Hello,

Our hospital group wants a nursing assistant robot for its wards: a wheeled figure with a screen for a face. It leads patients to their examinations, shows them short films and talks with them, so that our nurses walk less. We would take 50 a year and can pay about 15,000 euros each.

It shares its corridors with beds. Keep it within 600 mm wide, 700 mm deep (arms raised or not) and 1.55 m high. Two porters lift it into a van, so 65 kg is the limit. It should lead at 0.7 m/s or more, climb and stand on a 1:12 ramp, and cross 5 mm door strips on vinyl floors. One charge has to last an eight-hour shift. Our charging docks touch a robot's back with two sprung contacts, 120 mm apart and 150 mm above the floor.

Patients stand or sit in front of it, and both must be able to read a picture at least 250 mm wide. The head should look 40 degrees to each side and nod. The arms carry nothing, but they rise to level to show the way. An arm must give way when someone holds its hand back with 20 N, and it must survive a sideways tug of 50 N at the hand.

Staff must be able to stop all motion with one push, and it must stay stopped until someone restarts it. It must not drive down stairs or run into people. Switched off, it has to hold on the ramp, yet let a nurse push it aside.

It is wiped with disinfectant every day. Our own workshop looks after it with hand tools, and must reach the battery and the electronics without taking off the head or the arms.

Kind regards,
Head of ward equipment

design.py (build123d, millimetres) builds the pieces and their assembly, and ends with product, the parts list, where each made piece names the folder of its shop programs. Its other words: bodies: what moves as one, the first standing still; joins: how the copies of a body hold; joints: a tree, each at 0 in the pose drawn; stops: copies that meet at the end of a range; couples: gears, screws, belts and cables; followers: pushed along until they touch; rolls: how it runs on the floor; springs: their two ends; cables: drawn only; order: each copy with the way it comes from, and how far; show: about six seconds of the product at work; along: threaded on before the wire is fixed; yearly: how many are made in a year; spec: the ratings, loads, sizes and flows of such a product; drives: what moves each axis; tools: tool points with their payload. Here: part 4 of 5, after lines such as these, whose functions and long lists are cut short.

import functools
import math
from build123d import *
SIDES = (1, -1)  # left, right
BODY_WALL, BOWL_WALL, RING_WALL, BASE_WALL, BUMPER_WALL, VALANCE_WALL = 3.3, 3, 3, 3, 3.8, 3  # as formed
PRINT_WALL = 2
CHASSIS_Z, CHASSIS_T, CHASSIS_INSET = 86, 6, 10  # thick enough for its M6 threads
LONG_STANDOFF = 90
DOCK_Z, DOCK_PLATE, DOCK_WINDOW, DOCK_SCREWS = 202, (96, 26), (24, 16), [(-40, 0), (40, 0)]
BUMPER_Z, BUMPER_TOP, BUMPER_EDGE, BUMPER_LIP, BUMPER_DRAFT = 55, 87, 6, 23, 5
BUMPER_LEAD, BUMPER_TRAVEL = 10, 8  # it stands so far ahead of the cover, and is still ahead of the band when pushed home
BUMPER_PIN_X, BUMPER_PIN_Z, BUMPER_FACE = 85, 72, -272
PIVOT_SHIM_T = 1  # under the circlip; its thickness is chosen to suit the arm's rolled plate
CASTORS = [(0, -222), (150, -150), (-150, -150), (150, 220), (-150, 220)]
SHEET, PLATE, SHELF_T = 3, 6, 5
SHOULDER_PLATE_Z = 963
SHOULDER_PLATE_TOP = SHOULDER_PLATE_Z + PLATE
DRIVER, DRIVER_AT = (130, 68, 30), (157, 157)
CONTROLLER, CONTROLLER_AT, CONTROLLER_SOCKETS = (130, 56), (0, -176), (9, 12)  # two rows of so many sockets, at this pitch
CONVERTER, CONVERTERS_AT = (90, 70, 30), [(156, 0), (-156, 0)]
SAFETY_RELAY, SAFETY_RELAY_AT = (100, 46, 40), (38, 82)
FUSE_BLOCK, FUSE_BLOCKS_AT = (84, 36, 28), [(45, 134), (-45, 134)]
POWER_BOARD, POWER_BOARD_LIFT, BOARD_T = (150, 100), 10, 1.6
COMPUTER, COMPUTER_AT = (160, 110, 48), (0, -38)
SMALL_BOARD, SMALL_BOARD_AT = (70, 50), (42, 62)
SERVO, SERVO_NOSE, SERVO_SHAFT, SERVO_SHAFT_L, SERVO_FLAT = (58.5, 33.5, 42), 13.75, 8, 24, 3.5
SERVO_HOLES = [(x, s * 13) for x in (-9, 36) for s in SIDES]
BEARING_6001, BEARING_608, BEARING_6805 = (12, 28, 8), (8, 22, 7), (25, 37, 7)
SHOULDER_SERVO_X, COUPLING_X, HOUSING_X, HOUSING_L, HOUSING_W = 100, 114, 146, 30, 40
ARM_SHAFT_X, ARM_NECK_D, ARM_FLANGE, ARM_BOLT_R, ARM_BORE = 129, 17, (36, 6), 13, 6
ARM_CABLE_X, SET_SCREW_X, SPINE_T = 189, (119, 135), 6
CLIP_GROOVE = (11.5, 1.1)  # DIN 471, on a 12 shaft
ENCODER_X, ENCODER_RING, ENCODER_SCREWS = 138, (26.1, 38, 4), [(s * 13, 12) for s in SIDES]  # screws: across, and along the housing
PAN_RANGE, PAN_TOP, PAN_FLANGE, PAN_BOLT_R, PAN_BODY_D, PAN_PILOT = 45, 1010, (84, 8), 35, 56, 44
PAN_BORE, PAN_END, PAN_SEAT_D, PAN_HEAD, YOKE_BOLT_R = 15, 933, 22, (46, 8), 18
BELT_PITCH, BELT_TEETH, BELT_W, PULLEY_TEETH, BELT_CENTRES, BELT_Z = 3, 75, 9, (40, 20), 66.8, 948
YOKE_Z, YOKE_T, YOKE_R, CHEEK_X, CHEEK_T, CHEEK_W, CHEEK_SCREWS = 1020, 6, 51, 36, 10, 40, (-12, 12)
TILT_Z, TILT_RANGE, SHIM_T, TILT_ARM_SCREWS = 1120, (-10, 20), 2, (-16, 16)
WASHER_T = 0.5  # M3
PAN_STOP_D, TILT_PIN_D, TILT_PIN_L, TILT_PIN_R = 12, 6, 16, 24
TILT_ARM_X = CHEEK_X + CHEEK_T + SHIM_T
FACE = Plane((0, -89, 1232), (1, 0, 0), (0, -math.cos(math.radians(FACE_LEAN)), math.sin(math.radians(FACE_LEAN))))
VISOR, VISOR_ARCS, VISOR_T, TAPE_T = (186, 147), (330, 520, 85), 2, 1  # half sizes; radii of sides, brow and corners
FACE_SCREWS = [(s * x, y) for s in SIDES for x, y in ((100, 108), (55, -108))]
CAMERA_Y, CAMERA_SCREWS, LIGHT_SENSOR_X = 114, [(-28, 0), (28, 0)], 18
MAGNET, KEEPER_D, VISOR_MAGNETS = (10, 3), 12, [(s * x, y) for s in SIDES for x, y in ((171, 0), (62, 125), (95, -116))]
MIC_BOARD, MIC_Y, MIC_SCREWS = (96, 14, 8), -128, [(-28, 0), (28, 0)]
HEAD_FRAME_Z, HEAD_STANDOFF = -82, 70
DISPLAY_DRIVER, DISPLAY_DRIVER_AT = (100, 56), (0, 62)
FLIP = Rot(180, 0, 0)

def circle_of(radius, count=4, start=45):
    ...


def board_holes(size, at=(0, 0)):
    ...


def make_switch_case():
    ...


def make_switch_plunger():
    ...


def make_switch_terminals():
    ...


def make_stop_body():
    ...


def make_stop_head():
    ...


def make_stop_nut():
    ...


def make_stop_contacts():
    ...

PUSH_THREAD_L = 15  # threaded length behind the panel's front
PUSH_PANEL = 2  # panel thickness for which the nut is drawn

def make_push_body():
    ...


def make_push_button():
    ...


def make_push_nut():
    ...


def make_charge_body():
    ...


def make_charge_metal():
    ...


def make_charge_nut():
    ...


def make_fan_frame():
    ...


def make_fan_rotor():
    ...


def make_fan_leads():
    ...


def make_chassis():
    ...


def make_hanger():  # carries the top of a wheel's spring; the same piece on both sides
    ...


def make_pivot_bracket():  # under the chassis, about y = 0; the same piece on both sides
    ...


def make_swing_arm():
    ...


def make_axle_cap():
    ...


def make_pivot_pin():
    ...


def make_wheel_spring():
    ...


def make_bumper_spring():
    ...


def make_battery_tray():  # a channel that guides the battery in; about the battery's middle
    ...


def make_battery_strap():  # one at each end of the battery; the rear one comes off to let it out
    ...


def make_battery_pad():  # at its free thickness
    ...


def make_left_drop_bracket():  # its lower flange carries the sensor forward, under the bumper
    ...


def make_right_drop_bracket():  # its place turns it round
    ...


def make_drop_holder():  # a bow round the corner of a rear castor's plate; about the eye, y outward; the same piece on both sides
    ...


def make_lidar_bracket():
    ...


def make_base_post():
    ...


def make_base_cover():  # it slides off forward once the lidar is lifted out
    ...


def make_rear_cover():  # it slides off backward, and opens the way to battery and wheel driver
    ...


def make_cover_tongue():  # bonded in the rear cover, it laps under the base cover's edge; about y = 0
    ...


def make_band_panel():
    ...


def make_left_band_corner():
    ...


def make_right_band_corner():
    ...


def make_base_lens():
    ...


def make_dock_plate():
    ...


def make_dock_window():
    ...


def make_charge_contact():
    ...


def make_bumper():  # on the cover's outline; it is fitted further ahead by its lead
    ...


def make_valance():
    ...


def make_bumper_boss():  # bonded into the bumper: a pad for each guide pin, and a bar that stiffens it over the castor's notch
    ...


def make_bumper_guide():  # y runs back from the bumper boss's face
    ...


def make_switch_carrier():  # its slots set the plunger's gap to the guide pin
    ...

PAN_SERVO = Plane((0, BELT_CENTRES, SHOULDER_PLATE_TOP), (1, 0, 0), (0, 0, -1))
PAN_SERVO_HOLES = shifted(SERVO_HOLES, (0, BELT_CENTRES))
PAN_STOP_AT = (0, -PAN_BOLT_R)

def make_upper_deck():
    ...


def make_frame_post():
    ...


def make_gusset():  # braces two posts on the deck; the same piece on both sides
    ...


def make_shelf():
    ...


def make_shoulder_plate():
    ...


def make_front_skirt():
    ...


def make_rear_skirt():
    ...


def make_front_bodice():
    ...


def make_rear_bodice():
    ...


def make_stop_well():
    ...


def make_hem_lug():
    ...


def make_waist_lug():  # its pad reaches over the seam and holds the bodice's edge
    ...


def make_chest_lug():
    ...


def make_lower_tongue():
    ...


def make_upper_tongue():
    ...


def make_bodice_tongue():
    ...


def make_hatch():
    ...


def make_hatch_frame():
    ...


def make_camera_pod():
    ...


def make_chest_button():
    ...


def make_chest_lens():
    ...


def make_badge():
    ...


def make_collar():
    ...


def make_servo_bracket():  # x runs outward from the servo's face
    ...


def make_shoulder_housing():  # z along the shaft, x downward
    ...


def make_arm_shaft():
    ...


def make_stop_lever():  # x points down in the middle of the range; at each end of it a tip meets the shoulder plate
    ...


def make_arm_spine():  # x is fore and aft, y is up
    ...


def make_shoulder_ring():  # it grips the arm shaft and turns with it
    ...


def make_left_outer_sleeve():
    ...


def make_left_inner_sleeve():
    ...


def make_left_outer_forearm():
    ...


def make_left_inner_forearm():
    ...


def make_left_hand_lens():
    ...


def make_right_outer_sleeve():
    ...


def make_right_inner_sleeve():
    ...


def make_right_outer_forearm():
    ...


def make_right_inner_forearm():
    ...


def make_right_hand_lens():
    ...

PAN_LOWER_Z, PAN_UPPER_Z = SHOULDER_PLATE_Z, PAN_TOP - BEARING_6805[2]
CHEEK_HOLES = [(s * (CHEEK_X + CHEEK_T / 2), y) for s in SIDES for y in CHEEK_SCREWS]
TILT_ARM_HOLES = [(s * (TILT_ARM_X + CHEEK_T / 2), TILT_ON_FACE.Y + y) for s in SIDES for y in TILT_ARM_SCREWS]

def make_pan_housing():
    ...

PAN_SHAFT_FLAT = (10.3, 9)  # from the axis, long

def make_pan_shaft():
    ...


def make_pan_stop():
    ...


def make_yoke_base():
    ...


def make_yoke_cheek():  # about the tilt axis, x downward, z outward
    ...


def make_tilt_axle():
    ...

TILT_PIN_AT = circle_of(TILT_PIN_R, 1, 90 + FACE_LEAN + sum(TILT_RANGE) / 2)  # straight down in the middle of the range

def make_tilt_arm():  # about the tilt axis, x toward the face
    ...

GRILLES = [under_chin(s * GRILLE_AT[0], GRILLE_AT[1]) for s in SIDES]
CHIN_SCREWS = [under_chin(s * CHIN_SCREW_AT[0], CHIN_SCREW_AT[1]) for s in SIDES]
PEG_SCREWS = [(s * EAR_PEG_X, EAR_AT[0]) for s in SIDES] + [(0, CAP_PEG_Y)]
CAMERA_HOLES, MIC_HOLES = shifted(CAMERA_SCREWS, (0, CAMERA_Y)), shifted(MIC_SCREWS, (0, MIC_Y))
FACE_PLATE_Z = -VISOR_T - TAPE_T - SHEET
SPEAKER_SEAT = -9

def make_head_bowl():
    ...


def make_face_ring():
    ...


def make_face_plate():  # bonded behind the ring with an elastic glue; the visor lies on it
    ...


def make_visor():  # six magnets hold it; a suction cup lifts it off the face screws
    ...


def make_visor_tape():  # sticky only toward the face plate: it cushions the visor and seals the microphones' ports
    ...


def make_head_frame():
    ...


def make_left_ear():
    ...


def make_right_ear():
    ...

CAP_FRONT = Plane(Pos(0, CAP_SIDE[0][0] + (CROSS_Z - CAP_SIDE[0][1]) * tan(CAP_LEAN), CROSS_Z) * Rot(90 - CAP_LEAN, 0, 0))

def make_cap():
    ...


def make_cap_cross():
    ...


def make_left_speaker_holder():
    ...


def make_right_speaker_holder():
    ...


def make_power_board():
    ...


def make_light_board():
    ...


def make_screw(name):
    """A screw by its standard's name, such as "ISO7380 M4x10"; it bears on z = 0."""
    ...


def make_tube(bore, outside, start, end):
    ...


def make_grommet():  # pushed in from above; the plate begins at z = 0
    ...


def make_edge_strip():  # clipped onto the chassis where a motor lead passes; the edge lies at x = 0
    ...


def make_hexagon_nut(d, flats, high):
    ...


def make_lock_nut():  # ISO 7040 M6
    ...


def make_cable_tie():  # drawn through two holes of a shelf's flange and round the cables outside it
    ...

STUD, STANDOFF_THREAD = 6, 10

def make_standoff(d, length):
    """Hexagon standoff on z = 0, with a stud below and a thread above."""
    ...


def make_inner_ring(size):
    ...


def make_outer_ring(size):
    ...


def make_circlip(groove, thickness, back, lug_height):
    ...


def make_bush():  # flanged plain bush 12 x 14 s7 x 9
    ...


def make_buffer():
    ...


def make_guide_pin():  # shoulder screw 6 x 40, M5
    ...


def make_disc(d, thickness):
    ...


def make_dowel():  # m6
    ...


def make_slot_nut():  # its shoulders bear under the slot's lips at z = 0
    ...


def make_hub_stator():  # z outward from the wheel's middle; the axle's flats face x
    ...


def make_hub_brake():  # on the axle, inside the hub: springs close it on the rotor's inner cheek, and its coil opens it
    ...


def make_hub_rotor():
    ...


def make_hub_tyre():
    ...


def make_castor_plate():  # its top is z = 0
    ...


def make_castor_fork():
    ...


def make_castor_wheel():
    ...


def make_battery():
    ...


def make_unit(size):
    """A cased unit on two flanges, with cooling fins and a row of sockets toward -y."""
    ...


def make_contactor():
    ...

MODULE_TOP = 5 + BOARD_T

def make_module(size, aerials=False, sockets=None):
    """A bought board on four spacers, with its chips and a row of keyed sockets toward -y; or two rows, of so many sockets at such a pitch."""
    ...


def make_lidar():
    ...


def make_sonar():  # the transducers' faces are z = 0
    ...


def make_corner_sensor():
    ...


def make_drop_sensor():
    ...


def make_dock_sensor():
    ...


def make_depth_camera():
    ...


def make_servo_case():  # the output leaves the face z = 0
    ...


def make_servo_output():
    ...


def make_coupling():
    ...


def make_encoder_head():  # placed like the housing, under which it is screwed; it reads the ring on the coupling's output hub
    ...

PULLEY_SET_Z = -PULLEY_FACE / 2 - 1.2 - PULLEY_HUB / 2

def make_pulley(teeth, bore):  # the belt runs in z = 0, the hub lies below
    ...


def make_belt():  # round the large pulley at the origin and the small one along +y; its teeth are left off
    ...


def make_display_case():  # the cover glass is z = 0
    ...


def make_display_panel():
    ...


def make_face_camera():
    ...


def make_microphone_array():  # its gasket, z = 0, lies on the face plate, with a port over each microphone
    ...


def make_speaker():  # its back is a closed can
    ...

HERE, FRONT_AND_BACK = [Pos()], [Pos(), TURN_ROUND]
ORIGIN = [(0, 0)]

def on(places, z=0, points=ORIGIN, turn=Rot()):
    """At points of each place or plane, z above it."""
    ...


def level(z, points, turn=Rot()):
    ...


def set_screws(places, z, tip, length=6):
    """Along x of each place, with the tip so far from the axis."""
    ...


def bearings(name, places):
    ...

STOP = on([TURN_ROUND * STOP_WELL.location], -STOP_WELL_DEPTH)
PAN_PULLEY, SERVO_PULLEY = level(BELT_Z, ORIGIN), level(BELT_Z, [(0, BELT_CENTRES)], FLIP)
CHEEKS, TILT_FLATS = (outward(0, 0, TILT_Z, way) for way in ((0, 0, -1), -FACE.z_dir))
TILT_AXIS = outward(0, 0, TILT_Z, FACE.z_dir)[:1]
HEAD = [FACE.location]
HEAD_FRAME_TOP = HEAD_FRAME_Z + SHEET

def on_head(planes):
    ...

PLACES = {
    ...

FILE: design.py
    "Pan shaft": level(PAN_END, ORIGIN),
    "Pan circlip": level(PAN_LOWER_Z - 0.05, ORIGIN, FLIP),
    "Pan stop": level(SHOULDER_PLATE_TOP + PAN_FLANGE[1], [PAN_STOP_AT]),
    "Pan stop screw": level(SHOULDER_PLATE_Z, [PAN_STOP_AT], FLIP),
    "Pan servo": on([PAN_SERVO]), "Pan servo output": on([PAN_SERVO]),
    "Pan servo washer": level(SHOULDER_PLATE_Z, PAN_SERVO_HOLES, FLIP),
    "Pan servo screw": level(SHOULDER_PLATE_Z - WASHER_T, PAN_SERVO_HOLES, FLIP),
    "Pan pulley": PAN_PULLEY, "Servo pulley": SERVO_PULLEY, "Belt": PAN_PULLEY,
    "Pan pulley set screw": set_screws(PAN_PULLEY, PULLEY_SET_Z, PAN_SHAFT_FLAT[0]),
    "Servo pulley set screw": set_screws(SERVO_PULLEY, PULLEY_SET_Z, SERVO_FLAT),
    "Yoke base": level(YOKE_Z, ORIGIN),
    "Yoke screw": level(YOKE_Z + YOKE_T, circle_of(YOKE_BOLT_R)),
    "Yoke cheek": on(CHEEKS, CHEEK_X),
    "Cheek screw": level(YOKE_Z, CHEEK_HOLES, FLIP),
    **bearings("Tilt bearing", on(CHEEKS, CHEEK_X + CHEEK_T - BEARING_608[2])),
    "Tilt servo": on(CHEEKS[:1], CHEEK_X),

    "Tilt servo output": on(TILT_FLATS[:1], CHEEK_X),
    "Tilt servo screw": on(CHEEKS[:1], CHEEK_X + CHEEK_T, SERVO_HOLES),
    "Tilt axle": on(CHEEKS[1:], CHEEK_X + CHEEK_T - BEARING_608[2]),
    "Tilt shim": on(CHEEKS, CHEEK_X + CHEEK_T),
    "Tilt arm": on(TILT_AXIS, TILT_ARM_X) + on(TILT_AXIS, -TILT_ARM_X - CHEEK_T),
    "Tilt pin": on(TILT_AXIS, TILT_ARM_X + CHEEK_T - TILT_PIN_L, TILT_PIN_AT) + on(TILT_AXIS, -TILT_ARM_X - CHEEK_T, TILT_PIN_AT),
    "Tilt set screw": [place for axis, tip in zip(TILT_FLATS, (SERVO_FLAT, BEARING_608[0] / 2))
                       for place in set_screws([axis], TILT_ARM_X + CHEEK_T / 2, tip, 8)],

    **{name: HEAD for name in ("Head bowl", "Face ring", "Left ear", "Right ear", "Cap", "Left speaker holder", "Right speaker holder", "Display",
                               "Display panel")},
    "Head frame": on(HEAD, HEAD_FRAME_Z),
    "Head frame screw": on(HEAD, HEAD_FRAME_TOP, TILT_ARM_HOLES),
    "Ear insert": on(HEAD, HEAD_FRAME_Z, PEG_SCREWS[:2]),
    "Cap insert": on(HEAD, HEAD_FRAME_Z, PEG_SCREWS[2:]),
    "Peg screw": on(HEAD, HEAD_FRAME_TOP, PEG_SCREWS),
    "Cap cross": on([CAP_FRONT], -PRINT_WALL),
    "Speaker": on(on_head(GRILLES), SPEAKER_SEAT),
    "Chin screw": on_head(CHIN_SCREWS),
    "Display driver": on(HEAD, HEAD_FRAME_TOP, [DISPLAY_DRIVER_AT]),
    "Microphone array": on(HEAD, FACE_PLATE_Z, [(0, MIC_Y)]),
    "Microphone screw": on(HEAD, FACE_PLATE_Z + SHEET, MIC_HOLES),
    "Head board screw": on(HEAD, HEAD_FRAME_TOP + MODULE_TOP, board_holes(DISPLAY_DRIVER, DISPLAY_DRIVER_AT)),
    "Face standoff": on(HEAD, HEAD_FRAME_TOP, FACE_SCREWS),
    "Face plate": on(HEAD, FACE_PLATE_Z),
    "Face screw": on(HEAD, FACE_PLATE_Z + SHEET, FACE_SCREWS),
    "Face camera": on(HEAD, FACE_PLATE_Z, [(0, CAMERA_Y)]),
    "Camera screw": on(HEAD, FACE_PLATE_Z + SHEET, CAMERA_HOLES),
    "Visor tape": on(HEAD, -VISOR_T - TAPE_T),
    "Visor": on(HEAD, -VISOR_T),
    "Visor magnet": on(HEAD, FACE_PLATE_Z, VISOR_MAGNETS),
    "Visor keeper": on(HEAD, -VISOR_T - TAPE_T, VISOR_MAGNETS),
}

SCREWS = {name: size for size, names in {  # all that go into metal have a locking patch on their thread
    "ISO7380 M3x6": ("Drop sensor screw", "Power board screw"),
    "ISO7380 M3x8": ("Hatch screw", "Shoulder servo screw"),
    "ISO7380 M3x10": ("Dock screw", "Module screw", "Head board screw", "Encoder screw"),
    "ISO7380 M3x12": ("Controller screw", "Pan servo screw", "Spine screw"),
    "ISO7380 M3x16": ("Tilt servo screw",),
    "ISO7380 M3x20": ("Lidar screw",),
    "ISO7380 M4x6": ("Computer screw", "Driver screw"),
    "ISO7380 M4x8": ("Drop bracket screw", "Unit screw", "Lidar bracket screw", "Collar screw", "Servo bracket screw", "Peg screw"),
    "ISO7380 M4x10": ("Valance screw", "Cover screw", "Rear cover screw", "Hem screw", "Waist screw", "Chest screw", "Skirt screw", "Bodice screw"),
    "ISO7380 M4x12": ("Guide screw", "Carrier screw", "Yoke screw", "Head frame screw"),
    "ISO7380 M4x16": ("Cheek screw", "Drop holder screw"),
    "ISO7380 M4x20": ("Fan screw",),
    "ISO7380 M5x8": ("Gusset screw",),
    "ISO7380 M5x10": ("Strap screw", "Gusset foot screw"),
    "ISO7380 M5x25": ("Shelf screw",),
    "ISO7380 M6x10": ("Castor screw", "Pivot bracket screw"),
    "ISO4762 M5x12": ("Pan housing screw",),
    "ISO4762 M5x16": ("Post foot screw", "Post head screw", "Housing screw"),
    "ISO4762 M6x12": ("Hanger screw",),
    "ISO4762 M6x16": ("Pivot screw", "Base post screw", "Deck screw"),
    "ISO4762 M6x25": ("Axle screw", "Pan stop screw"),
    "ISO10642 M3x8": ("Camera screw", "Microphone screw"),
    "ISO10642 M3x12": ("Face screw",),
    "ISO4026 M4x6": ("Servo set screw", "Shaft set screw", "Pan pulley set screw", "Servo pulley set screw"),
    "ISO4026 M5x8": ("Tilt set screw",),
    "TAPPING 2.2x6.5": ("Base light screw", "Chest light screw", "Hand light screw"),
    "TAPPING 2.2x16": ("Switch screw",),
    "TAPPING 2.9x6.5": ("Band screw",),
    "TAPPING 2.9x9.5": ("Chin screw", "Rear sensor screw"),
    "TAPPING 2.9x16": ("Arm screw",),
}.items() for name in names}
STANDOFFS = {
    "Valance standoff": (4, CHASSIS_Z - BUMPER_Z - VALANCE_WALL), "Cover standoff": (4, LONG_STANDOFF), "Collar standoff": (4, LONG_STANDOFF),
    "Power board standoff": (3, POWER_BOARD_LIFT), "Face standoff": (3, HEAD_STANDOFF)}


def places(name):
    """A piece that is not listed is drawn where it stands."""
    return PLACES.get(name, HERE)


def placed(name, piece=None):
    if piece is None:
        piece = make_screw(SCREWS[name]) if name in SCREWS else make_standoff(*STANDOFFS[name])
    return [place * piece for place in places(name)]


if __name__ == "__main__":
    assembly = Compound(children=[
        *placed("Chassis", make_chassis()),  # Chassis
        *placed("Chassis grommet", make_grommet()),  # Chassis grommet
        *placed("Edge strip", make_edge_strip()),  # Edge strip
        *placed("Hanger", make_hanger()),  # Hanger
        *placed("Hanger screw"),  # Hanger screw
        *placed("Pivot bracket", make_pivot_bracket()),  # Pivot bracket
        *placed("Pivot bracket screw"),  # Pivot bracket screw
        *placed("Pivot pin", make_pivot_pin()),  # Pivot pin
        *placed("Pivot screw"),  # Pivot screw
        *placed("Pivot bush", make_bush()),  # Pivot bush
        *placed("Pivot shim", make_tube(12.1, 18, 0, PIVOT_SHIM_T)),  # Pivot shim
        *placed("Pivot circlip", make_circlip(CLIP_GROOVE[0], 1, 1.8, 3.3)),  # Pivot circlip
        *placed("Swing arm", make_swing_arm()),  # Swing arm
        *placed("Axle cap", make_axle_cap()),  # Axle cap
        *placed("Axle screw"),  # Axle screw
        *placed("Hub stator", make_hub_stator()),  # Hub stator
        *placed("Hub brake", make_hub_brake()),  # Hub brake
        *placed("Hub rotor", make_hub_rotor()),  # Hub rotor
        *placed("Hub tyre", make_hub_tyre()),  # Hub tyre
        *placed("Wheel spring", make_wheel_spring()),  # Wheel spring
        *placed("Arm buffer", make_buffer()),  # Arm buffer
        *placed("Hanger buffer", make_buffer()),  # Hanger buffer
        *placed("Tail buffer", make_buffer()),  # Tail buffer
        *placed("Castor plate", make_castor_plate()),  # Castor plate
        *placed("Castor fork", make_castor_fork()),  # Castor fork
        *placed("Castor wheel", make_castor_wheel()),  # Castor wheel
        *placed("Castor screw"),  # Castor screw
        *placed("Battery tray", make_battery_tray()),  # Battery tray
        *placed("Battery", make_battery()),  # Battery
        *placed("Battery strap", make_battery_strap()),  # Battery strap
        *placed("Battery pad", make_battery_pad()),  # Battery pad
        *placed("Strap screw"),  # Strap screw
        *placed("Wheel driver", make_unit(DRIVER)),  # Wheel driver
        *placed("Driver screw"),  # Driver screw
        *placed("Chassis controller", make_module(CONTROLLER, sockets=CONTROLLER_SOCKETS)),  # Chassis controller
        *placed("Controller screw"),  # Controller screw
        *placed("Lidar bracket", make_lidar_bracket()),  # Lidar bracket
        *placed("Lidar bracket screw"),  # Lidar bracket screw
        *placed("Lidar", make_lidar()),  # Lidar
        *placed("Lidar screw"),  # Lidar screw
        *placed("Left drop bracket", make_left_drop_bracket()),  # Left drop bracket
        *placed("Right drop bracket", make_right_drop_bracket()),  # Right drop bracket
        *placed("Drop bracket screw"),  # Drop bracket screw
        *placed("Drop sensor", make_drop_sensor()),  # Drop sensor
        *placed("Drop sensor screw"),  # Drop sensor screw
        *placed("Drop holder", make_drop_holder()),  # Drop holder
        *placed("Drop holder screw"),  # Drop holder screw
        *placed("Rear sensor screw"),  # Rear sensor screw
        *placed("Bumper", make_bumper()),  # Bumper
        *placed("Bumper boss", make_bumper_boss()),  # Bumper boss
        *placed("Bumper insert", make_tube(5, 6, -10, 0)),  # Bumper insert
        *placed("Guide pin", make_guide_pin()),  # Guide pin
        *placed("Bumper spring", make_bumper_spring()),  # Bumper spring
        *placed("Bumper guide", make_bumper_guide()),  # Bumper guide
        *placed("Guide screw"),  # Guide screw
        *placed("Switch carrier", make_switch_carrier()),  # Switch carrier
        *placed("Carrier screw"),  # Carrier screw
        *placed("Bumper switch", make_switch_case()),  # Bumper switch
        *placed("Switch plunger", make_switch_plunger()),  # Switch plunger
        *placed("Switch terminals", make_switch_terminals()),  # Switch terminals
        *placed("Switch screw"),  # Switch screw
        *placed("Valance", make_valance()),  # Valance
        *placed("Valance standoff"),  # Valance standoff
        *placed("Valance screw"),  # Valance screw
        *placed("Base cover", make_base_cover()),  # Base cover
        *placed("Rear cover", make_rear_cover()),  # Rear cover
        *placed("Cover tongue", make_cover_tongue()),  # Cover tongue
        *placed("Cover standoff"),  # Cover standoff
        *placed("Cover screw"),  # Cover screw
        *placed("Rear cover screw"),  # Rear cover screw
        *placed("Base post", make_base_post()),  # Base post
        *placed("Base post screw"),  # Base post screw
        *placed("Sonar", make_sonar()),  # Sonar
        *placed("Corner sensor", make_corner_sensor()),  # Corner sensor
        *placed("Base lens", make_base_lens()),  # Base lens
        *placed("Base light board", make_light_board()),  # Base light board
        *placed("Base light screw"),  # Base light screw
        *placed("Band panel", make_band_panel()),  # Band panel
        *placed("Left band corner", make_left_band_corner()),  # Left band corner
        *placed("Right band corner", make_right_band_corner()),  # Right band corner
        *placed("Band screw"),  # Band screw
        *placed("Dock plate", make_dock_plate()),  # Dock plate
        *placed("Dock window", make_dock_window()),  # Dock window
        *placed("Dock sensor", make_dock_sensor()),  # Dock sensor
        *placed("Dock screw"),  # Dock screw
        *placed("Charge contact", make_charge_contact()),  # Charge contact
        *placed("Contact washer", make_tube(6.4, 18, 0, 1.6)),  # Contact washer
        *placed("Contact nut", make_hexagon_nut(6, 10, 5.2)),  # Contact nut
        *placed("Contact lock nut", make_lock_nut()),  # Contact lock nut
        *placed("Charge socket", make_charge_body()),  # Charge socket
        *placed("Socket contacts", make_charge_metal()),  # Socket contacts
        *placed("Socket nut", make_charge_nut()),  # Socket nut
        *placed("Release button", make_push_body()),  # Release button
        *placed("Release button cap", make_push_button()),  # Release button cap
        *placed("Release button nut", make_push_nut()),  # Release button nut
        *placed("Upper deck", make_upper_deck()),  # Upper deck
        *placed("Deck screw"),  # Deck screw
        *placed("Frame post", make_frame_post()),  # Frame post
        *placed("Post foot screw"),  # Post foot screw
        *placed("Post head screw"),  # Post head screw
        *placed("Power board standoff"),  # Power board standoff
        *placed("Power board", make_power_board()),  # Power board
        *placed("Power board screw"),  # Power board screw
        *placed("Converter", make_unit(CONVERTER)),  # Converter
        *placed("Contactor", make_contactor()),  # Contactor
        *placed("Safety relay", make_unit(SAFETY_RELAY)),  # Safety relay
        *placed("Fuse block", make_unit(FUSE_BLOCK)),  # Fuse block
        *placed("Unit screw"),  # Unit screw
        *placed("Gusset", make_gusset()),  # Gusset
        *placed("Gusset nut", make_slot_nut()),  # Gusset nut
        *placed("Gusset screw"),  # Gusset screw
        *placed("Gusset foot screw"),  # Gusset foot screw
        *placed("Shelf", make_shelf()),  # Shelf
        *placed("Shelf screw"),  # Shelf screw
        *placed("Cable tie", make_cable_tie()),  # Cable tie
        *placed("Computer", make_unit(COMPUTER)),  # Computer
        *placed("Computer screw"),  # Computer screw
        *placed("Fan", make_fan_frame()),  # Fan
        *placed("Fan rotor", make_fan_rotor()),  # Fan rotor
        *placed("Fan leads", make_fan_leads()),  # Fan leads
        *placed("Fan screw"),  # Fan screw
        *placed("Wireless module", make_module(SMALL_BOARD, aerials=True)),  # Wireless module
        *placed("Audio board", make_module(SMALL_BOARD)),  # Audio board
        *placed("Module screw"),  # Module screw
        *placed("Shoulder plate", make_shoulder_plate()),  # Shoulder plate
        *placed("Plate grommet", make_grommet()),  # Plate grommet
        *placed("Front skirt", make_front_skirt()),  # Front skirt
        *placed("Rear skirt", make_rear_skirt()),  # Rear skirt
        *placed("Front bodice", make_front_bodice()),  # Front bodice
        *placed("Rear bodice", make_rear_bodice()),  # Rear bodice
        *placed("Hem lug", make_hem_lug()),  # Hem lug
        *placed("Waist lug", make_waist_lug()),  # Waist lug
        *placed("Chest lug", make_chest_lug()),  # Chest lug
        *placed("Hem screw"),  # Hem screw
        *placed("Waist screw"),  # Waist screw
        *placed("Chest screw"),  # Chest screw
        *placed("Lower tongue", make_lower_tongue()),  # Lower tongue
        *placed("Upper tongue", make_upper_tongue()),  # Upper tongue
        *placed("Bodice tongue", make_bodice_tongue()),  # Bodice tongue
        *placed("Skirt insert", make_tube(4, 5, -6, 0)),  # Skirt insert
        *placed("Skirt screw"),  # Skirt screw
        *placed("Bodice insert", make_tube(4, 5, -6, 0)),  # Bodice insert
        *placed("Bodice screw"),  # Bodice screw
        *placed("Hatch", make_hatch()),  # Hatch
        *placed("Hatch frame", make_hatch_frame()),  # Hatch frame
        *placed("Hatch insert", make_tube(3, 4, -4, 0)),  # Hatch insert
        *placed("Hatch screw"),  # Hatch screw
        *placed("Camera pod", make_camera_pod()),  # Camera pod
        *placed("Depth camera", make_depth_camera()),  # Depth camera
        *placed("Chest button", make_chest_button()),  # Chest button
        *placed("Chest lens", make_chest_lens()),  # Chest lens
        *placed("Chest light board", make_light_board()),  # Chest light board
        *placed("Chest light screw"),  # Chest light screw
        *placed("Badge", make_badge()),  # Badge
        *placed("Stop well", make_stop_well()),  # Stop well
        *placed("Stop button", make_stop_body()),  # Stop button
        *placed("Stop button head", make_stop_head()),  # Stop button head
        *placed("Stop button nut", make_stop_nut()),  # Stop button nut
        *placed("Stop button contacts", make_stop_contacts()),  # Stop button contacts
        *placed("Collar", make_collar()),  # Collar
        *placed("Collar standoff"),  # Collar standoff
        *placed("Collar screw"),  # Collar screw
        *placed("Power button", make_push_body()),  # Power button
        *placed("Power button cap", make_push_button()),  # Power button cap
        *placed("Power button nut", make_push_nut()),  # Power button nut
        *placed("Servo bracket", make_servo_bracket()),  # Servo bracket
        *placed("Servo bracket screw"),  # Servo bracket screw
        *placed("Shoulder servo", make_servo_case()),  # Shoulder servo
        *placed("Shoulder servo output", make_servo_output()),  # Shoulder servo output
        *placed("Shoulder servo screw"),  # Shoulder servo screw
        *placed("Slip coupling", make_coupling()),  # Slip coupling
        *placed("Servo set screw"),  # Servo set screw
        *placed("Shaft set screw"),  # Shaft set screw
        *placed("Shoulder housing", make_shoulder_housing()),  # Shoulder housing
        *placed("Housing screw"),  # Housing screw
        *placed("Shoulder bearing outer ring", make_outer_ring(BEARING_6001)),  # Shoulder bearing outer ring
        *placed("Shoulder bearing inner ring", make_inner_ring(BEARING_6001)),  # Shoulder bearing inner ring
        *placed("Arm shaft", make_arm_shaft()),  # Arm shaft
        *placed("Arm circlip", make_circlip(CLIP_GROOVE[0], 1, 1.8, 3.3)),  # Arm circlip
        *placed("Encoder ring", make_tube(*ENCODER_RING[:2], 0, ENCODER_RING[2])),  # Encoder ring
        *placed("Encoder head", make_encoder_head()),  # Encoder head
        *placed("Encoder screw"),  # Encoder screw
        *placed("Shoulder shim", make_tube(12.1, 18, 0, 1)),  # Shoulder shim
        *placed("Stop lever", make_stop_lever()),  # Stop lever
        *placed("Lead sleeve", make_tube(4, ARM_BORE + 0.04, 0, 6)),  # Lead sleeve
        *placed("Shoulder ring", make_shoulder_ring()),  # Shoulder ring
        *placed("Arm spine", make_arm_spine()),  # Arm spine
        *placed("Spine sleeve", make_tube(4, ARM_BORE + 0.04, 0, 6)),  # Spine sleeve
        *placed("Spine screw"),  # Spine screw
        *placed("Left outer sleeve", make_left_outer_sleeve()),  # Left outer sleeve
        *placed("Left inner sleeve", make_left_inner_sleeve()),  # Left inner sleeve
        *placed("Left outer forearm", make_left_outer_forearm()),  # Left outer forearm
        *placed("Left inner forearm", make_left_inner_forearm()),  # Left inner forearm
        *placed("Left hand lens", make_left_hand_lens()),  # Left hand lens
        *placed("Right outer sleeve", make_right_outer_sleeve()),  # Right outer sleeve
        *placed("Right inner sleeve", make_right_inner_sleeve()),  # Right inner sleeve
        *placed("Right outer forearm", make_right_outer_forearm()),  # Right outer forearm
        *placed("Right inner forearm", make_right_inner_forearm()),  # Right inner forearm
        *placed("Right hand lens", make_right_hand_lens()),  # Right hand lens
        *placed("Arm screw"),  # Arm screw
        *placed("Hand light board", make_light_board()),  # Hand light board
        *placed("Hand light screw"),  # Hand light screw
        *placed("Pan housing", make_pan_housing()),  # Pan housing
        *placed("Pan housing screw"),  # Pan housing screw
        *placed("Pan bearing outer ring", make_outer_ring(BEARING_6805)),  # Pan bearing outer ring
        *placed("Pan bearing inner ring", make_inner_ring(BEARING_6805)),  # Pan bearing inner ring
        *placed("Pan shaft", make_pan_shaft()),  # Pan shaft
        *placed("Pan circlip", make_circlip(23.9, 1.2, 3, 4.4)),  # Pan circlip
        *placed("Pan stop", make_pan_stop()),  # Pan stop
        *placed("Pan stop screw"),  # Pan stop screw
        *placed("Pan servo", make_servo_case()),  # Pan servo
        *placed("Pan servo output", make_servo_output()),  # Pan servo output
        *placed("Pan servo washer", make_tube(3.2, 7, 0, WASHER_T)),  # Pan servo washer
        *placed("Pan servo screw"),  # Pan servo screw
        *placed("Pan pulley", make_pulley(PULLEY_TEETH[0], PAN_SEAT_D)),  # Pan pulley
        *placed("Servo pulley", make_pulley(PULLEY_TEETH[1], SERVO_SHAFT)),  # Servo pulley
        *placed("Belt", make_belt()),  # Belt
        *placed("Pan pulley set screw"),  # Pan pulley set screw
        *placed("Servo pulley set screw"),  # Servo pulley set screw
        *placed("Yoke base", make_yoke_base()),  # Yoke base
        *placed("Yoke screw"),  # Yoke screw
        *placed("Yoke cheek", make_yoke_cheek()),  # Yoke cheek
        *placed("Cheek screw"),  # Cheek screw
        *placed("Tilt bearing outer ring", make_outer_ring(BEARING_608)),  # Tilt bearing outer ring
        *placed("Tilt bearing inner ring", make_inner_ring(BEARING_608)),  # Tilt bearing inner ring
        *placed("Tilt servo", make_servo_case()),  # Tilt servo
        *placed("Tilt servo output", make_servo_output()),  # Tilt servo output
        *placed("Tilt servo screw"),  # Tilt servo screw
        *placed("Tilt axle", make_tilt_axle()),  # Tilt axle
        *placed("Tilt shim", make_tube(8.1, 12, 0, SHIM_T)),  # Tilt shim
        *placed("Tilt arm", make_tilt_arm()),  # Tilt arm
        *placed("Tilt pin", make_dowel()),  # Tilt pin
        *placed("Tilt set screw"),  # Tilt set screw
        *placed("Head frame", make_head_frame()),  # Head frame
        *placed("Head frame screw"),  # Head frame screw
        *placed("Head bowl", make_head_bowl()),  # Head bowl
        *placed("Left ear", make_left_ear()),  # Left ear
        *placed("Right ear", make_right_ear()),  # Right ear
        *placed("Ear insert", make_tube(4, 5, -6, 0)),  # Ear insert
        *placed("Cap", make_cap()),  # Cap
        *placed("Cap insert", make_tube(4, 5, -6, 0)),  # Cap insert
        *placed("Cap cross", make_cap_cross()),  # Cap cross
        *placed("Peg screw"),  # Peg screw
        *placed("Left speaker holder", make_left_speaker_holder()),  # Left speaker holder
        *placed("Right speaker holder", make_right_speaker_holder()),  # Right speaker holder
        *placed("Speaker", make_speaker()),  # Speaker
        *placed("Chin screw"),  # Chin screw
        *placed("Display driver", make_module(DISPLAY_DRIVER)),  # Display driver
        *placed("Microphone array", make_microphone_array()),  # Microphone array
        *placed("Microphone screw"),  # Microphone screw
        *placed("Head board screw"),  # Head board screw
        *placed("Face standoff"),  # Face standoff
        *placed("Display", make_display_case()),  # Display
        *placed("Display panel", make_display_panel()),  # Display panel
        *placed("Face plate", make_face_plate()),  # Face plate
        *placed("Face ring", make_face_ring()),  # Face ring
        *placed("Face screw"),  # Face screw
        *placed("Face camera", make_face_camera()),  # Face camera
        *placed("Camera screw"),  # Camera screw
        *placed("Visor tape", make_visor_tape()),  # Visor tape
        *placed("Visor", make_visor()),  # Visor
        *placed("Visor magnet", make_disc(*MAGNET)),  # Visor magnet
        *placed("Visor keeper", make_disc(KEEPER_D, TAPE_T)),  # Visor keeper
    ])

# ---------------------------------------------------------------- the product

WHITE, PINK, BLACK, LENS = "#f7f7f5 paint", "#f6bcc4 paint", "#17171a paint", "#eef2ff plastic"
STEEL, SHEET_ALUMINIUM, ALUMINIUM = "mild steel S235", "aluminium 5052-H32", "aluminium 6061-T6"
MADE = [  # material, finish, pieces
    (STEEL, "black paint", "Chassis, Hanger, Pivot bracket, Battery tray, Battery strap, Gusset"),
    (STEEL, "zinc steel", "Swing arm, Axle cap, Base post"),
    ("steel C45", "zinc steel", "Arm shaft, Stop lever, Pan stop"),
    ("stainless steel 303", "stainless steel", "Pivot pin, Tilt axle"),
    ("spring steel", "steel", "Wheel spring, Bumper spring"),
    ("brass C360", "nickel", "Charge contact"),
    (SHEET_ALUMINIUM, "black paint", "Left drop bracket, Right drop bracket"),
    (SHEET_ALUMINIUM, "aluminium", "Lidar bracket, Shelf, Servo bracket, Head frame, Face plate"),
    (ALUMINIUM, "aluminium", "Upper deck, Shoulder plate, Shoulder housing, Arm spine, Pan housing, Pan shaft, Yoke base, Yoke cheek, Tilt arm"),
    ("aluminium 6063-T6", "aluminium", "Frame post"),
    ("ABS V0", WHITE, "Base cover, Rear cover, Front skirt, Rear skirt, Hatch"),
    ("ABS V0", PINK, "Front bodice, Rear bodice"),
    ("ABS", WHITE, "Head bowl, Face ring"),
    ("ABS", "#17171a plastic", "Bumper, Valance, Band panel"),
    ("ABS", "#f7f7f5 plastic", "Chest button, Dock plate"),
    ("PA12", WHITE, "Camera pod, Cap, Left ear, Right ear, Left outer forearm, Left inner forearm, Right outer forearm, Right inner forearm"),
    ("PA12", PINK, "Collar, Stop well, Left outer sleeve, Left inner sleeve, Right outer sleeve, Right inner sleeve"),
    ("PA12", BLACK, "Left band corner, Right band corner"),
    ("PA12", "#17171a plastic", "Bumper boss"),
    ("PA12", "grey plastic", "Bumper guide, Switch carrier, Drop holder, Hatch frame, Left speaker holder, Right speaker holder"),
    ("PA12", "grey plastic", "Hem lug, Waist lug, Chest lug, Lower tongue, Upper tongue, Bodice tongue, Cover tongue"),
    ("resin", LENS, "Base lens, Chest lens, Left hand lens, Right hand lens, Badge"),
    ("acrylic", "#0c0c0f plastic", "Visor, Dock window"),
    ("acrylic", "#e0302a plastic", "Cap cross"),
    ("foam", "black foam", "Visor tape, Battery pad"),
    ("silicone rubber", "#f6bcc4 rubber", "Shoulder ring"),
    ("FR4", "green", "Power board, Base light board, Chest light board, Hand light board"),
]


def thread(d, start, end, male=False, pitch=None):
    return {"male": male, "d": d, "pitch": pitch or {3: 0.5, 4: 0.7, 5: 0.8, 6: 1}[d], "from": list(start), "to": list(end)}


def tapped(points, d, start, end):
    return [thread(d, (x, y, start), (x, y, end)) for x, y in points]


def unit(name, finish, grams=None, material=None, threads=None, **more):
    given = {"bought": name, "finish": finish, "grams": grams, "material": material, "threads": threads, **more}
    return {key: value for key, value in given.items() if value is not None}


HUB_MOTOR = "brushless hub motor 24 V 200 W, 6.5 inch solid tyre, Hall sensors, 4096-count encoder, spring-applied brake 6 N m 24 V 10 W"
CASTOR = "swivel castor 63 x 38, plate 84 x 64, 86 high, 60 kg"
SERVO_NAME = "bus servo 12 V 1.5 A, 200:1 metal gears, 3 N m rated, 8 N m peak, 12-bit absolute encoder"
TILT_SERVO_NAME = "bus servo 12 V 0.8 A, 200:1 metal gears, 1.5 N m rated, 3 N m at stall, 12-bit absolute encoder"
SERVO_NAMES = {"Shoulder": SERVO_NAME, "Pan": SERVO_NAME, "Tilt": TILT_SERVO_NAME}
STOP_NAME = "emergency stop button 16 mm, 24 mm fluted head, twist release, 2 NC"
RELEASE_NAME = "panel push button 16 mm, latching, flush, 3 A, with a warning light"
BUTTON_NAME = "panel push button 16 mm, latching, flush, 3 A"
SOCKET_NAME = "DC barrel socket, panel 5.5 x 2.5, M12, 36 V 5 A"
FAN_NAME = "axial fan 60 x 60 x 15, 12 V, 28 m3/h"
MICROSWITCH = "plunger switch 20 x 22 x 10, opens after 1 mm, 9 mm travel, 1 A 30 V"
DISPLAY_NAME = "13.3 inch open-frame touch display, 12 V 8 W"
BOUGHT = {
    **{name: unit(size, "zinc steel") for name, size in SCREWS.items()},
    **{name: unit(f"hexagon standoff M{d} x {length}, male-female", "zinc steel", material="steel", threads=[
        thread(d, (0, 0, 0), (0, 0, -STUD), True), thread(d, (0, 0, length), (0, 0, length - min(STANDOFF_THREAD, length - 2)))])
       for name, (d, length) in STANDOFFS.items()},
    **{f"{name} bearing {ring} ring": {"bought": f"BEARING {size}"} for name, size in (("Shoulder", 6001), ("Pan", 6805), ("Tilt", 608))
       for ring in ("outer", "inner")},
    **{f"{name} buffer": unit("conical rubber buffer 15 x 20, M4 stud", "black rubber", 5, "rubber", [thread(4, (0, 0, 0), (0, 0, -STUD), True)])
       for name in ("Arm", "Hanger", "Tail")},
    **{f"{name} servo": unit(kind, "black plastic", 140, "aluminium", tapped(SERVO_HOLES, 3, 0, -8)) for name, kind in SERVO_NAMES.items()},
    **{f"{name} servo output": unit(kind, "steel", 30, "steel") for name, kind in SERVO_NAMES.items()},
    **{f"{name} grommet": unit("push-in rubber grommet for a 16 mm hole, 6 mm plate, bore 11", "black rubber", material="rubber")
       for name in ("Chassis", "Plate")},
    "Edge strip": unit("clip-on edge protector for 6 mm plate, rubber on a steel clip core, 16 long", "black rubber", material="rubber"),
    **{f"{name} sleeve": unit("rubber cable sleeve 6 x 4 x 6", "black rubber", material="rubber") for name in ("Lead", "Spine")},
    **{name: unit(SCREWS[name], WHITE) for name in ("Cover screw", "Rear cover screw")},
    **{name: unit(SCREWS[name], "blackened steel") for name in ("Lidar screw", "Band screw")},
    "Contact washer": unit("large washer ISO 7093 M6, 6.4 x 18 x 1.6", "zinc steel", material="steel"),
    "Pan servo washer": {"bought": "ISO7089 M3"},
    "Contact nut": {"bought": "ISO4032 M6"},
    "Contact lock nut": {"bought": "ISO7040 M6"},  # the lead's ring terminal lies between the two nuts
    "Tilt pin": unit("hardened dowel pin 6 m6 x 16, steel, ISO 8734", "steel", material="steel"),
    **{f"{name} shim": unit("shim ring 12 x 18 x 1, steel, DIN 988", "steel", material="steel") for name in ("Pivot", "Shoulder")},
    "Cable tie": unit("nylon cable tie, 4.8 wide, tied and cut off", "white plastic", 1.45, "pa66"),
    **{f"{name} insert": {"bought": "INSERT M4x6"} for name in ("Ear", "Cap", "Skirt", "Bodice")},
    "Hatch insert": {"bought": "INSERT M3x4"}, "Bumper insert": {"bought": "INSERT M5x10"},
    "Pivot bush": unit("flanged plain bush 12 x 14 x 9", "bronze", material="phosphor bronze"),
    **{name: unit("shaft circlip DIN 471 12 x 1, groove 11.5 x 1.1", "blackened steel", material="spring steel", flexible=True)
       for name in ("Pivot circlip", "Arm circlip")},
    "Pan circlip": unit("shaft circlip DIN 471 25 x 1.2, groove 23.9 x 1.3", "blackened steel", material="spring steel", flexible=True),
    "Guide pin": unit("shoulder screw 6 x 40, M5, ISO 7379, 12.9", "blackened steel", material="steel",
                      threads=[thread(5, (0, 0, -2.4), (0, 0, -9.5), True)]),
    "Gusset nut": unit("slot nut M5 for 6 mm slot", "zinc steel", material="steel", threads=tapped(ORIGIN, 5, 1, -3.6)),
    "Visor magnet": unit("neodymium disc magnet 10 x 3, N42", "nickel", 1.8, "steel"),
    "Visor keeper": unit("steel counter disc for magnets 12 x 1", "zinc steel", material="steel"),
    "Encoder ring": unit("magnetic code ring 26 x 38 x 4", "dark grey plastic", 14, "steel"),
    "Encoder head": unit("off-axis absolute magnetic encoder head 12 V, 14 bit, RS-485", "black plastic", 10, "PBT"),
    "Tilt shim": unit("shim washer 8 x 12 x 2", "steel", material="steel"),
    "Hub stator": unit(HUB_MOTOR, "steel", 1500, "steel"),
    "Hub brake": unit(HUB_MOTOR, "blackened steel", 400, "steel"),
    "Hub rotor": unit(HUB_MOTOR, "black paint", 1100, "aluminium"),
    "Hub tyre": unit(HUB_MOTOR, "dark grey rubber", 500, "polyurethane"),
    "Castor plate": unit(CASTOR, "zinc steel", 150, "steel"),
    "Castor fork": unit(CASTOR, "zinc steel", 180, "steel"),
    "Castor wheel": unit(CASTOR, "#4d535c plastic", 120, "polyurethane"),
    "Battery": unit("LiFePO4 battery pack 25.6 V 30 Ah 30 A, with protection board and thermistor", "#24457a plastic", 7000, "ABS"),
    "Wheel driver": unit("dual brushless servo driver 24 V 2 x 15 A, CAN, soft start, enable input, two brake outputs with a release input",
                         "black paint", 400, "aluminium"),
    "Converter": unit("DC-DC converter 24 V to 12 V 10 A, soft start", "aluminium", 300, "aluminium"),
    "Computer": unit("embedded computer 12 V 20 W", "dark grey paint", 900, "aluminium"),
    "Contactor": unit("DC contactor 50 A, 24 V coil, with a mirror contact", "black plastic", 150, "PBT"),
    "Safety relay": unit("safety relay 24 V 2 W, two channels, latching, monitored reset, feedback loop, 2 NO contacts and a status output",
                         "#e8c21a plastic", 180, "PBT"),
    "Fuse block": unit("blade fuse block 32 V, one inlet and three ways with 4 A fuses", "black plastic", 70, "PBT"),
    "Chassis controller": unit("chassis controller board 5 V 1 W, with inertial unit, CAN, 18 keyed sockets", "#1c5c34 plastic", 60, "FR4"),
    "Wireless module": unit("wireless module 5 V 2 W, with two aerials", "#1c5c34 plastic", 50, "FR4"),
    "Audio board": unit("audio amplifier board 12 V 2 x 5 W", "#1c5c34 plastic", 35, "FR4"),
    "Display driver": unit("display driver board 12 V 2 W, with USB hub", "#1c5c34 plastic", 50, "FR4"),
    "Microphone array": unit("linear array of four microphones with gasket, 5 V 0.5 W, USB", "black plastic", 15, "PC",
                             tapped(MIC_SCREWS, 3, 0, -MIC_BOARD[2])),
    "Lidar": unit("360 degree lidar 38 x 38 x 34, 5 V 1.5 W", "black plastic", 45, "PC"),
    "Sonar": unit("ultrasonic sensor, two 16 mm transducers, 5 V", "#2a2a2e plastic", 9, "FR4"),
    "Corner sensor": unit("infrared distance sensor, oval window 20 x 10, 5 V", "black plastic", 3, "PC"),
    "Drop sensor": unit("infrared drop sensor 5 V, range 20 to 150 mm", "black plastic", 5, "PC"),
    "Dock sensor": unit("infrared docking receiver 5 V", "black plastic", 15, "PC", tapped(DOCK_SCREWS, 3, 0, -6)),
    "Depth camera": unit("depth camera module 46 x 10 x 12, field 87 x 58 degrees, USB 5 V 2 W", "black plastic", 15, "PC"),
    "Face camera": unit("wide-angle camera module, field 130 x 105 degrees, with light sensor, USB 5 V 1 W", "black plastic", 20, "PC",
                        tapped(CAMERA_SCREWS, 3, 0, -8)),
    "Speaker": unit("closed-back loudspeaker 40 mm, 4 ohm 5 W", "black plastic", 35, "steel"),
    "Display": unit(DISPLAY_NAME, "#0c0c0f plastic", 550, "aluminium"),
    "Display panel": unit(DISPLAY_NAME, "#39405a plastic", 250, "glass"),
    "Fan": unit(FAN_NAME, "black plastic", 24.4, "pbt, glass-filled"),
    "Fan rotor": unit(FAN_NAME, "dark grey plastic", 16.8, "pbt, glass-filled, on a steel ring magnet"),
    "Fan leads": unit(FAN_NAME, "red plastic", 0.17, "copper wire in pvc"),
    "Bumper switch": unit(MICROSWITCH, "black plastic", 5, "pbt"),
    "Switch plunger": unit(MICROSWITCH, "red plastic", 0.35, "pbt"),
    "Switch terminals": unit(MICROSWITCH, "silver-plated", 0.28, "brass"),
    "Charge socket": unit(SOCKET_NAME, "black plastic", 2.01, "pa6, glass-filled", [thread(12, (0, 0, -14), (0, 0, 0), True, 1)]),
    "Socket contacts": unit(SOCKET_NAME, "nickel", 0.55, "brass, nickel-plated"),
    "Socket nut": unit(SOCKET_NAME, "nickel", 2.07, "brass, nickel-plated", [thread(12, (0, 0, -6.391), (0, 0, -2.13), pitch=1)]),
    "Stop button": unit(STOP_NAME, "black plastic", 5, "pa6", [thread(16, (0, 0, -9.5), (0, 0, -0.5), True, 1)]),
    "Stop button head": unit(STOP_NAME, "#d0261e plastic", 6, "pa6"),
    "Stop button nut": unit(STOP_NAME, "grey plastic", 1.5, "pa6", [thread(16, (0, 0, -5.9), (0, 0, -2), pitch=1)]),
    "Stop button contacts": unit(STOP_NAME, "grey plastic", 5, "pa6"),
    **{f"{name} button{part}": piece for name, kind in (("Power", BUTTON_NAME), ("Release", RELEASE_NAME)) for part, piece in (
        ("", unit(kind, "stainless steel", 13.7, "stainless steel 304", [thread(16, (0, 0, 0), (0, 0, -PUSH_THREAD_L), True, 1)])),
        (" cap", unit(kind, "stainless steel", 2.3, "stainless steel 304")),
        (" nut", unit(kind, "nickel", 2.4, "nickel brass", [thread(16, (0, 0, -PUSH_PANEL), (0, 0, -PUSH_PANEL - 3), pitch=1)])))},
    "Slip coupling": unit("slip coupling 8 to 12 mm, set to 3 N m", "steel", 90, "steel", [thread(4, (13, 0, x - COUPLING_X), (bore / 2, 0, x - COUPLING_X)) for x, bore in zip(SET_SCREW_X, (SERVO_SHAFT, BEARING_6001[0]))]),
    **{name: unit(f"timing pulley round-tooth 3 mm, {teeth} teeth, 9 wide, bore {bore}", "aluminium", material="aluminium",
                  threads=[thread(4, (bore / 2 + 6, 0, PULLEY_SET_Z), (bore / 2, 0, PULLEY_SET_Z))])
       for name, teeth, bore in zip(("Pan pulley", "Servo pulley"), PULLEY_TEETH, (PAN_SEAT_D, SERVO_SHAFT))},
    "Belt": unit(f"timing belt round-tooth {BELT_PITCH} mm, {BELT_W} wide, endless, {BELT_PITCH * BELT_TEETH} long, {BELT_TEETH} teeth",
                 "black rubber", material="rubber", flexible=True),
}


def listed(names):
    return names.split(", ")


def folder(name):
    return "light_board" if name.endswith("light board") else name.lower().replace(" ", "_")


def copies(names, k=None, of=2):
    """The copies of some pieces: all, or those of side k (0 is left or front). A name with a number is that copy."""
    found = []
    for name in listed(names):
        if name[-1].isdigit():
            found.append(name)
            continue
        count = len(places(name))
        share = range(count) if k is None or count == 1 else range(k * count // of, (k + 1) * count // of)
        found += [f"{name}-{n + 1}" for n in share]
    return found


def vector(v):
    return [round(c, 4) + 0 for c in Vector(v)]


def place_of(copy):
    name, number = copy.rsplit("-", 1)
    return places(name)[int(number) - 1]


def joined(first, second, how):
    """Copy to copy; or several of the first to each of the second."""
    a, b = copies(first), copies(second)
    return [[copy, b[i * len(b) // len(a)], how] for i, copy in enumerate(a)]

def put(names, k=None, way=None, travel=40):
    """Steps that bring in these pieces one after the other, each from its own +z unless a way is given."""
    steps = []
    for name in listed(names):
        ways = {}
        for copy in copies(name, k):
            ways.setdefault(tuple(vector(way or place_of(copy).z_axis.direction)), []).append(copy)
        steps += [{"put": together, "from": list(source), "travel": travel} for source, together in ways.items()]
    return steps


def put_back(names, k=None, travel=40):
    """The same from its own -z."""
    return [{**step, "from": vector(-Vector(step["from"]))} for step in put(names, k, travel=travel)]


def put_unit(names, k=None, of=2, way=None, travel=40):
    """The parts of one bought unit, which go in together."""
    parts = zip(*[copies(name, k, of) for name in listed(names)])
    return [{"put": list(together), "from": vector(way or place_of(together[0]).z_axis.direction), "travel": travel} for together in parts]


def group(name, steps, way, travel):
    return [{"group": name, "steps": steps}, {"put": ["@" + name], "from": vector(way), "travel": travel}]


UP, DOWN, AHEAD, BEHIND = (0, 0, 1), (0, 0, -1), (0, -1, 0), (0, 1, 0)
HANDS = list(enumerate(zip(("Left", "Right"), SIDES)))
NUMBERED_CASTORS = list(enumerate(CASTORS, 1))


def arm_shells(side):
    return ", ".join(f"{side} {shell}" for shell in ("outer sleeve", "inner sleeve", "outer forearm", "inner forearm", "hand lens"))


def suspension_steps(k, side, s):
    arm = [*put("Pivot bracket, Pivot pin, Pivot screw", k), *group(f"{side} swing arm", put("Swing arm, Pivot bush, Arm buffer", k), (s, 0, 0), 40),
           *put("Pivot shim, Pivot circlip", k)]
    return [{"group": f"{side} suspension", "steps": arm},
            {"put": [f"@{side} suspension"], "path": [[0, 32, 0], [0, 0, -120]]},  # up through the chassis, then its tail over the buffer
            *put("Pivot bracket screw", k), *put_unit("Hub stator, Hub brake, Hub rotor, Hub tyre", k, way=DOWN, travel=120),
            *put("Axle cap", k, DOWN), *put("Axle screw, Wheel spring", k), *group(f"{side} hanger", put("Hanger, Hanger buffer", k), UP, 80)]


def shoulder_steps(k, side, s):
    return [*group(f"{side} servo", [*put("Servo bracket", k), *put_unit("Shoulder servo, Shoulder servo output", k, way=(-s, 0, 0)),
                                     *put("Shoulder servo screw", k)], DOWN, 60),
            *put("Servo bracket screw, Slip coupling, Servo set screw, Encoder ring", k)]


def arm_steps(k, side, s):
    out, inward = (s, 0, 0), (-s, 0, 0)
    hand = [*put(f"{side} outer forearm"), *put(f"{side} hand lens", way=inward), *put("Hand light board", k, inward), *put("Hand light screw", k)]
    arm = [*put("Arm shaft", k), *put("Arm spine", k, out), *put("Spine screw, Spine sleeve", k),
           *put(f"{side} inner forearm, {side} inner sleeve", way=inward, travel=120),
           *group(f"{side} hand", hand, out, 60), *put(f"{side} outer sleeve", way=out, travel=80), *put("Arm screw", k),
           *put("Shoulder ring, Stop lever, Shoulder shim", k, inward, 100),
           *group(f"{side} housing", [*put("Shoulder housing", k), *put_unit("Shoulder bearing outer ring, Shoulder bearing inner ring", k)], inward, 60),
           *put("Arm circlip, Lead sleeve", k)]
    return [*group(f"{side} arm", arm, out, 60), *put("Housing screw, Shaft set screw", k), *put("Encoder head", k, DOWN), *put("Encoder screw", k)]


def tongue_steps(name):
    return [step for k, (_, s) in HANDS for step in put(name, k, (-s, 0, 0))]


FACE_OUT, FACE_UP = tuple(FACE.z_dir), tuple(FACE.y_dir)
ORDER = [
    *put("Chassis, Chassis grommet"), *[step for k, (_, s) in HANDS for step in put("Edge strip", k, (s, 0, 0))],
    *group("bumper", [*put("Bumper"), *put("Bumper boss", way=BEHIND), *put("Bumper insert, Bumper spring"), *put("Bumper guide", way=BEHIND),
                      *put("Guide pin")], DOWN, 60),
    *group("bumper switches", [*put("Switch carrier"), *put_unit("Bumper switch, Switch plunger, Switch terminals"), *put("Switch screw")], DOWN, 60),
    *put("Guide screw, Carrier screw, Tail buffer, Base post, Base post screw"),
    *[step for k, (side, s) in HANDS for step in suspension_steps(k, side, s)], *put("Hanger screw"),
    *put_unit("Castor plate, Castor fork, Castor wheel", way=DOWN, travel=100), *put("Castor screw", travel=100),
    *group("rear drop sensors", [*put("Drop holder"), *put_back("Drop sensor", 1), *put("Rear sensor screw")], DOWN, 100), *put("Drop holder screw"),
    *put("Valance standoff"), *put("Valance", way=DOWN, travel=120), *put("Valance screw"),
    *group("front drop sensors", [*put("Left drop bracket, Right drop bracket"), *put("Drop sensor", 0), *put("Drop sensor screw")], DOWN, 100), *put("Drop bracket screw"),
    *put("Battery tray"), *group("front strap", [*put("Battery strap", 0), *put_back("Battery pad", 0)], UP, 100), *put("Strap screw", 0),
    *put("Wheel driver, Driver screw, Chassis controller, Controller screw, Lidar bracket, Lidar bracket screw, Cover standoff"),
    *group("frame", [
        *put("Upper deck, Power board standoff, Power board, Power board screw, Frame post, Post foot screw"),
        *put("Gusset nut", way=UP, travel=750), *put("Gusset, Gusset screw, Gusset foot screw, Converter, Contactor, Safety relay, Fuse block, Unit screw"),
        *[step for k, board in enumerate(("Wireless module", "Audio board")) for step in [
            *group(f"shelf {k + 1}", [*put("Shelf, Computer, Computer screw", k), *put_unit("Fan, Fan rotor, Fan leads", k),
                                      *put(f"Fan screw, {board}, Module screw", k)], UP, 600),
            *put("Shelf screw", k)]]], UP, 60),
    *put("Deck screw"), {"put": copies("Cable tie"), "in_place": "tied"},
    *group("base cover", [
        *put("Base cover"), *put_back("Sonar-1, Sonar-2"), *put("Corner sensor, Base lens"), *put_back("Base light board"),
        *put("Base light screw, Band panel"), *put("Left band corner, Right band corner", way=AHEAD, travel=100), *put("Band screw"),
        *put_back("Dock sensor", 0), *put("Dock plate, Dock screw, Dock window", 0)], AHEAD, 400),
    *put("Cover screw, Lidar, Lidar screw"),
    *group("shoulders and neck", [
        *put("Shoulder plate, Plate grommet"),
        *group("pan housing", [*put("Pan housing"), *put_unit("Pan bearing outer ring, Pan bearing inner ring"), *put("Pan shaft", travel=100),
                               *put("Pan circlip")], UP, 60),
        *put("Pan housing screw, Pan stop, Pan stop screw"), *put_unit("Pan servo, Pan servo output", way=UP),
        *put("Pan servo washer, Pan servo screw"),
        *put("Pan pulley, Servo pulley", way=DOWN), *put("Pan pulley set screw, Servo pulley set screw"),
        {"put": ["Belt-1"], "in_place": "wound"},  # it is endless, and goes on together with the small pulley
        *[step for k, (side, s) in HANDS for step in shoulder_steps(k, side, s)],
        *group("yoke", [
            *put("Yoke base"), *put("Yoke cheek-2", way=UP), *put_unit("Tilt bearing outer ring, Tilt bearing inner ring", 1), *put_back("Tilt axle"),
            *put("Yoke cheek-1", way=UP), *put_unit("Tilt bearing outer ring, Tilt bearing inner ring", 0), *put("Cheek screw")], UP, 40),
        *put("Yoke screw"),
        {"put": copies("Tilt servo, Tilt servo output"), "path": [[-26, 0, 0], [0, 0, 80]]},  # down between the cheeks, then into its bearing
        *put("Tilt servo screw, Collar standoff")], UP, 120),
    *put("Post head screw"),
    *group("front skirt", [*put("Front skirt"), *put("Hem lug, Waist lug", 0, BEHIND, 150), *tongue_steps("Lower tongue"),
                           *put("Camera pod", way=AHEAD), *put("Depth camera")], AHEAD, 300),
    *put("Hem screw, Waist screw", 0),
    *[step for k, (side, s) in HANDS for step in arm_steps(k, side, s)],
    *group("front bodice", [*put("Front bodice"), *put("Chest lug", 0, BEHIND, 150), *tongue_steps("Bodice tongue"), *put("Chest lens", way=BEHIND),
                            *put_back("Chest light board"), *put("Chest light screw, Chest button"), *put("Badge", way=AHEAD)], AHEAD, 250),
    *put("Chest screw", 0),
    *group("rear lugs", [*put("Hem lug, Waist lug, Chest lug", 1), *put("Skirt insert, Bodice insert")], BEHIND, 150),
    *put("Hem screw, Waist screw, Chest screw", 1),
    *group("collar", [*put("Collar"), *put_unit("Power button, Power button cap"), *put_back("Power button nut")], UP, 180),
    *put("Collar screw, Tilt shim"),
    *[step for k, (side, s) in HANDS for step in group(f"{side} tilt arm", put("Tilt arm, Tilt pin", k), (s, 0, 0), 40)], *put("Tilt set screw"),
    *group("head", [
        *put("Head bowl"),
        *[step for k, (side, s) in HANDS for step in [
            *group(f"{side} ear", put(f"{side} ear, Ear insert", k), (s, 0, 0), 70),
            *group(f"{side} speaker", [*put(f"{side} speaker holder"), *put_back("Speaker", k)], -on_head(GRILLES)[k].z_axis.direction, 40)]],
        *put("Chin screw"), *group("cap", put("Cap, Cap insert, Cap cross"), FACE_UP, 100),
        *put("Head frame, Peg screw, Display driver, Head board screw, Face standoff", travel=100)], UP, 150),
    *put("Head frame screw"), *put_unit("Display, Display panel"),
    *group("face", [*put("Face ring"), *put_back("Face plate, Face camera, Microphone array"),
                    *put("Camera screw, Microphone screw, Visor magnet, Visor tape")], FACE_OUT, 60),
    *put("Face screw"), *group("visor", [*put("Visor"), *put_back("Visor keeper")], FACE_OUT, 40),
    # What is serviced comes last: the rear shells, which open the whole body, and the battery behind the rear cover.
    {"group": "rear bodice", "steps": [*put("Rear bodice"), *group("stop button", [
        *put("Stop well"), *put_unit("Stop button, Stop button head", travel=60), *put_back("Stop button nut, Stop button contacts")],
                                                                   -STOP[0].z_axis.direction, 70)]},
    {"put": ["@rear bodice"], "path": [[0, 20, -16], [0, 250, 0]]},  # out from under the collar, then straight back
    *put("Bodice screw"),
    *group("rear skirt", [*put("Rear skirt"), *tongue_steps("Upper tongue"), *put("Hatch frame", way=AHEAD), *put("Hatch insert")], BEHIND, 300),
    *put("Skirt screw"), *put("Hatch", way=BEHIND), *put("Hatch screw"),
    *put("Battery", way=BEHIND, travel=420), *group("rear strap", [*put("Battery strap", 1), *put_back("Battery pad", 1)], BEHIND, 180),
    *put("Strap screw", 1),
    *group("rear cover", [
        *put("Rear cover"), *tongue_steps("Cover tongue"), *put_back("Sonar-3"), *put_back("Dock sensor", 1), *put("Dock screw", 1),
        *put("Charge contact, Contact washer, Contact nut, Contact lock nut"),
        *put_unit("Charge socket, Socket contacts"), *put_back("Socket nut"), *put_unit("Release button, Release button cap"),
        *put_back("Release button nut")], BEHIND, 200),
    *put("Rear cover screw"),
]

BODIES = {
    "chassis": ["Chassis-1"],
    "bumper": copies("Bumper, Bumper boss, Bumper insert, Guide pin"),
    "pan pulley": copies("Pan servo output, Servo pulley, Servo pulley set screw"),
    "neck": copies("Pan shaft, Pan bearing inner ring, Pan circlip, Pan pulley, Pan pulley set screw, Yoke base, Yoke screw, Yoke cheek, Cheek screw, "
                   "Tilt bearing outer ring, Tilt servo, Tilt servo screw"),
    "head": copies("Tilt servo output, Tilt bearing inner ring, Tilt axle, Tilt shim, Tilt arm, Tilt pin, Tilt set screw, Head frame, Head frame screw, Head bowl, Left ear, Right ear, "
                   "Ear insert, Cap, Cap insert, Cap cross, Peg screw, Left speaker holder, Right speaker holder, Speaker, Chin screw, Display driver, Microphone array, "
                   "Head board screw, Face standoff, Display, Display panel, Face plate, Face ring, Face screw, Face camera, Camera screw, Visor tape, Visor, "
                   "Microphone screw, Visor magnet, Visor keeper"),
    "stop button": ["Stop button head-1"],
    "power button": ["Power button cap-1"],
    "release button": ["Release button cap-1"],
}
JOINTS, STOPS, SPRINGS, FOLLOWERS, DRIVES = [], [], [], [], []


def joint(name, kind, base, moves, at, axis, span=None, **more):
    JOINTS.append({"name": name, "type": kind, "on": base, "moves": moves, "at": vector(at), "axis": vector(axis),
                   **({"range": list(span)} if span else {}), **more})


def drive(name, fixed, moving, rated, peak, speed, **more):
    DRIVES.append({"joint": name, "by": [fixed, moving], "rated": rated, "peak": peak, "speed": speed, **more})


joint("bumper", "slide", "chassis", "bumper", (0, BUMPER_FACE, BUMPER_PIN_Z), BEHIND, (0, BUMPER_TRAVEL))
STOPS += [{"joint": "bumper", "at": 0, "between": ["Guide pin-1", "Bumper guide-1"]},
          {"joint": "bumper", "at": BUMPER_TRAVEL, "between": ["Bumper boss-1", "Bumper guide-1"]}]
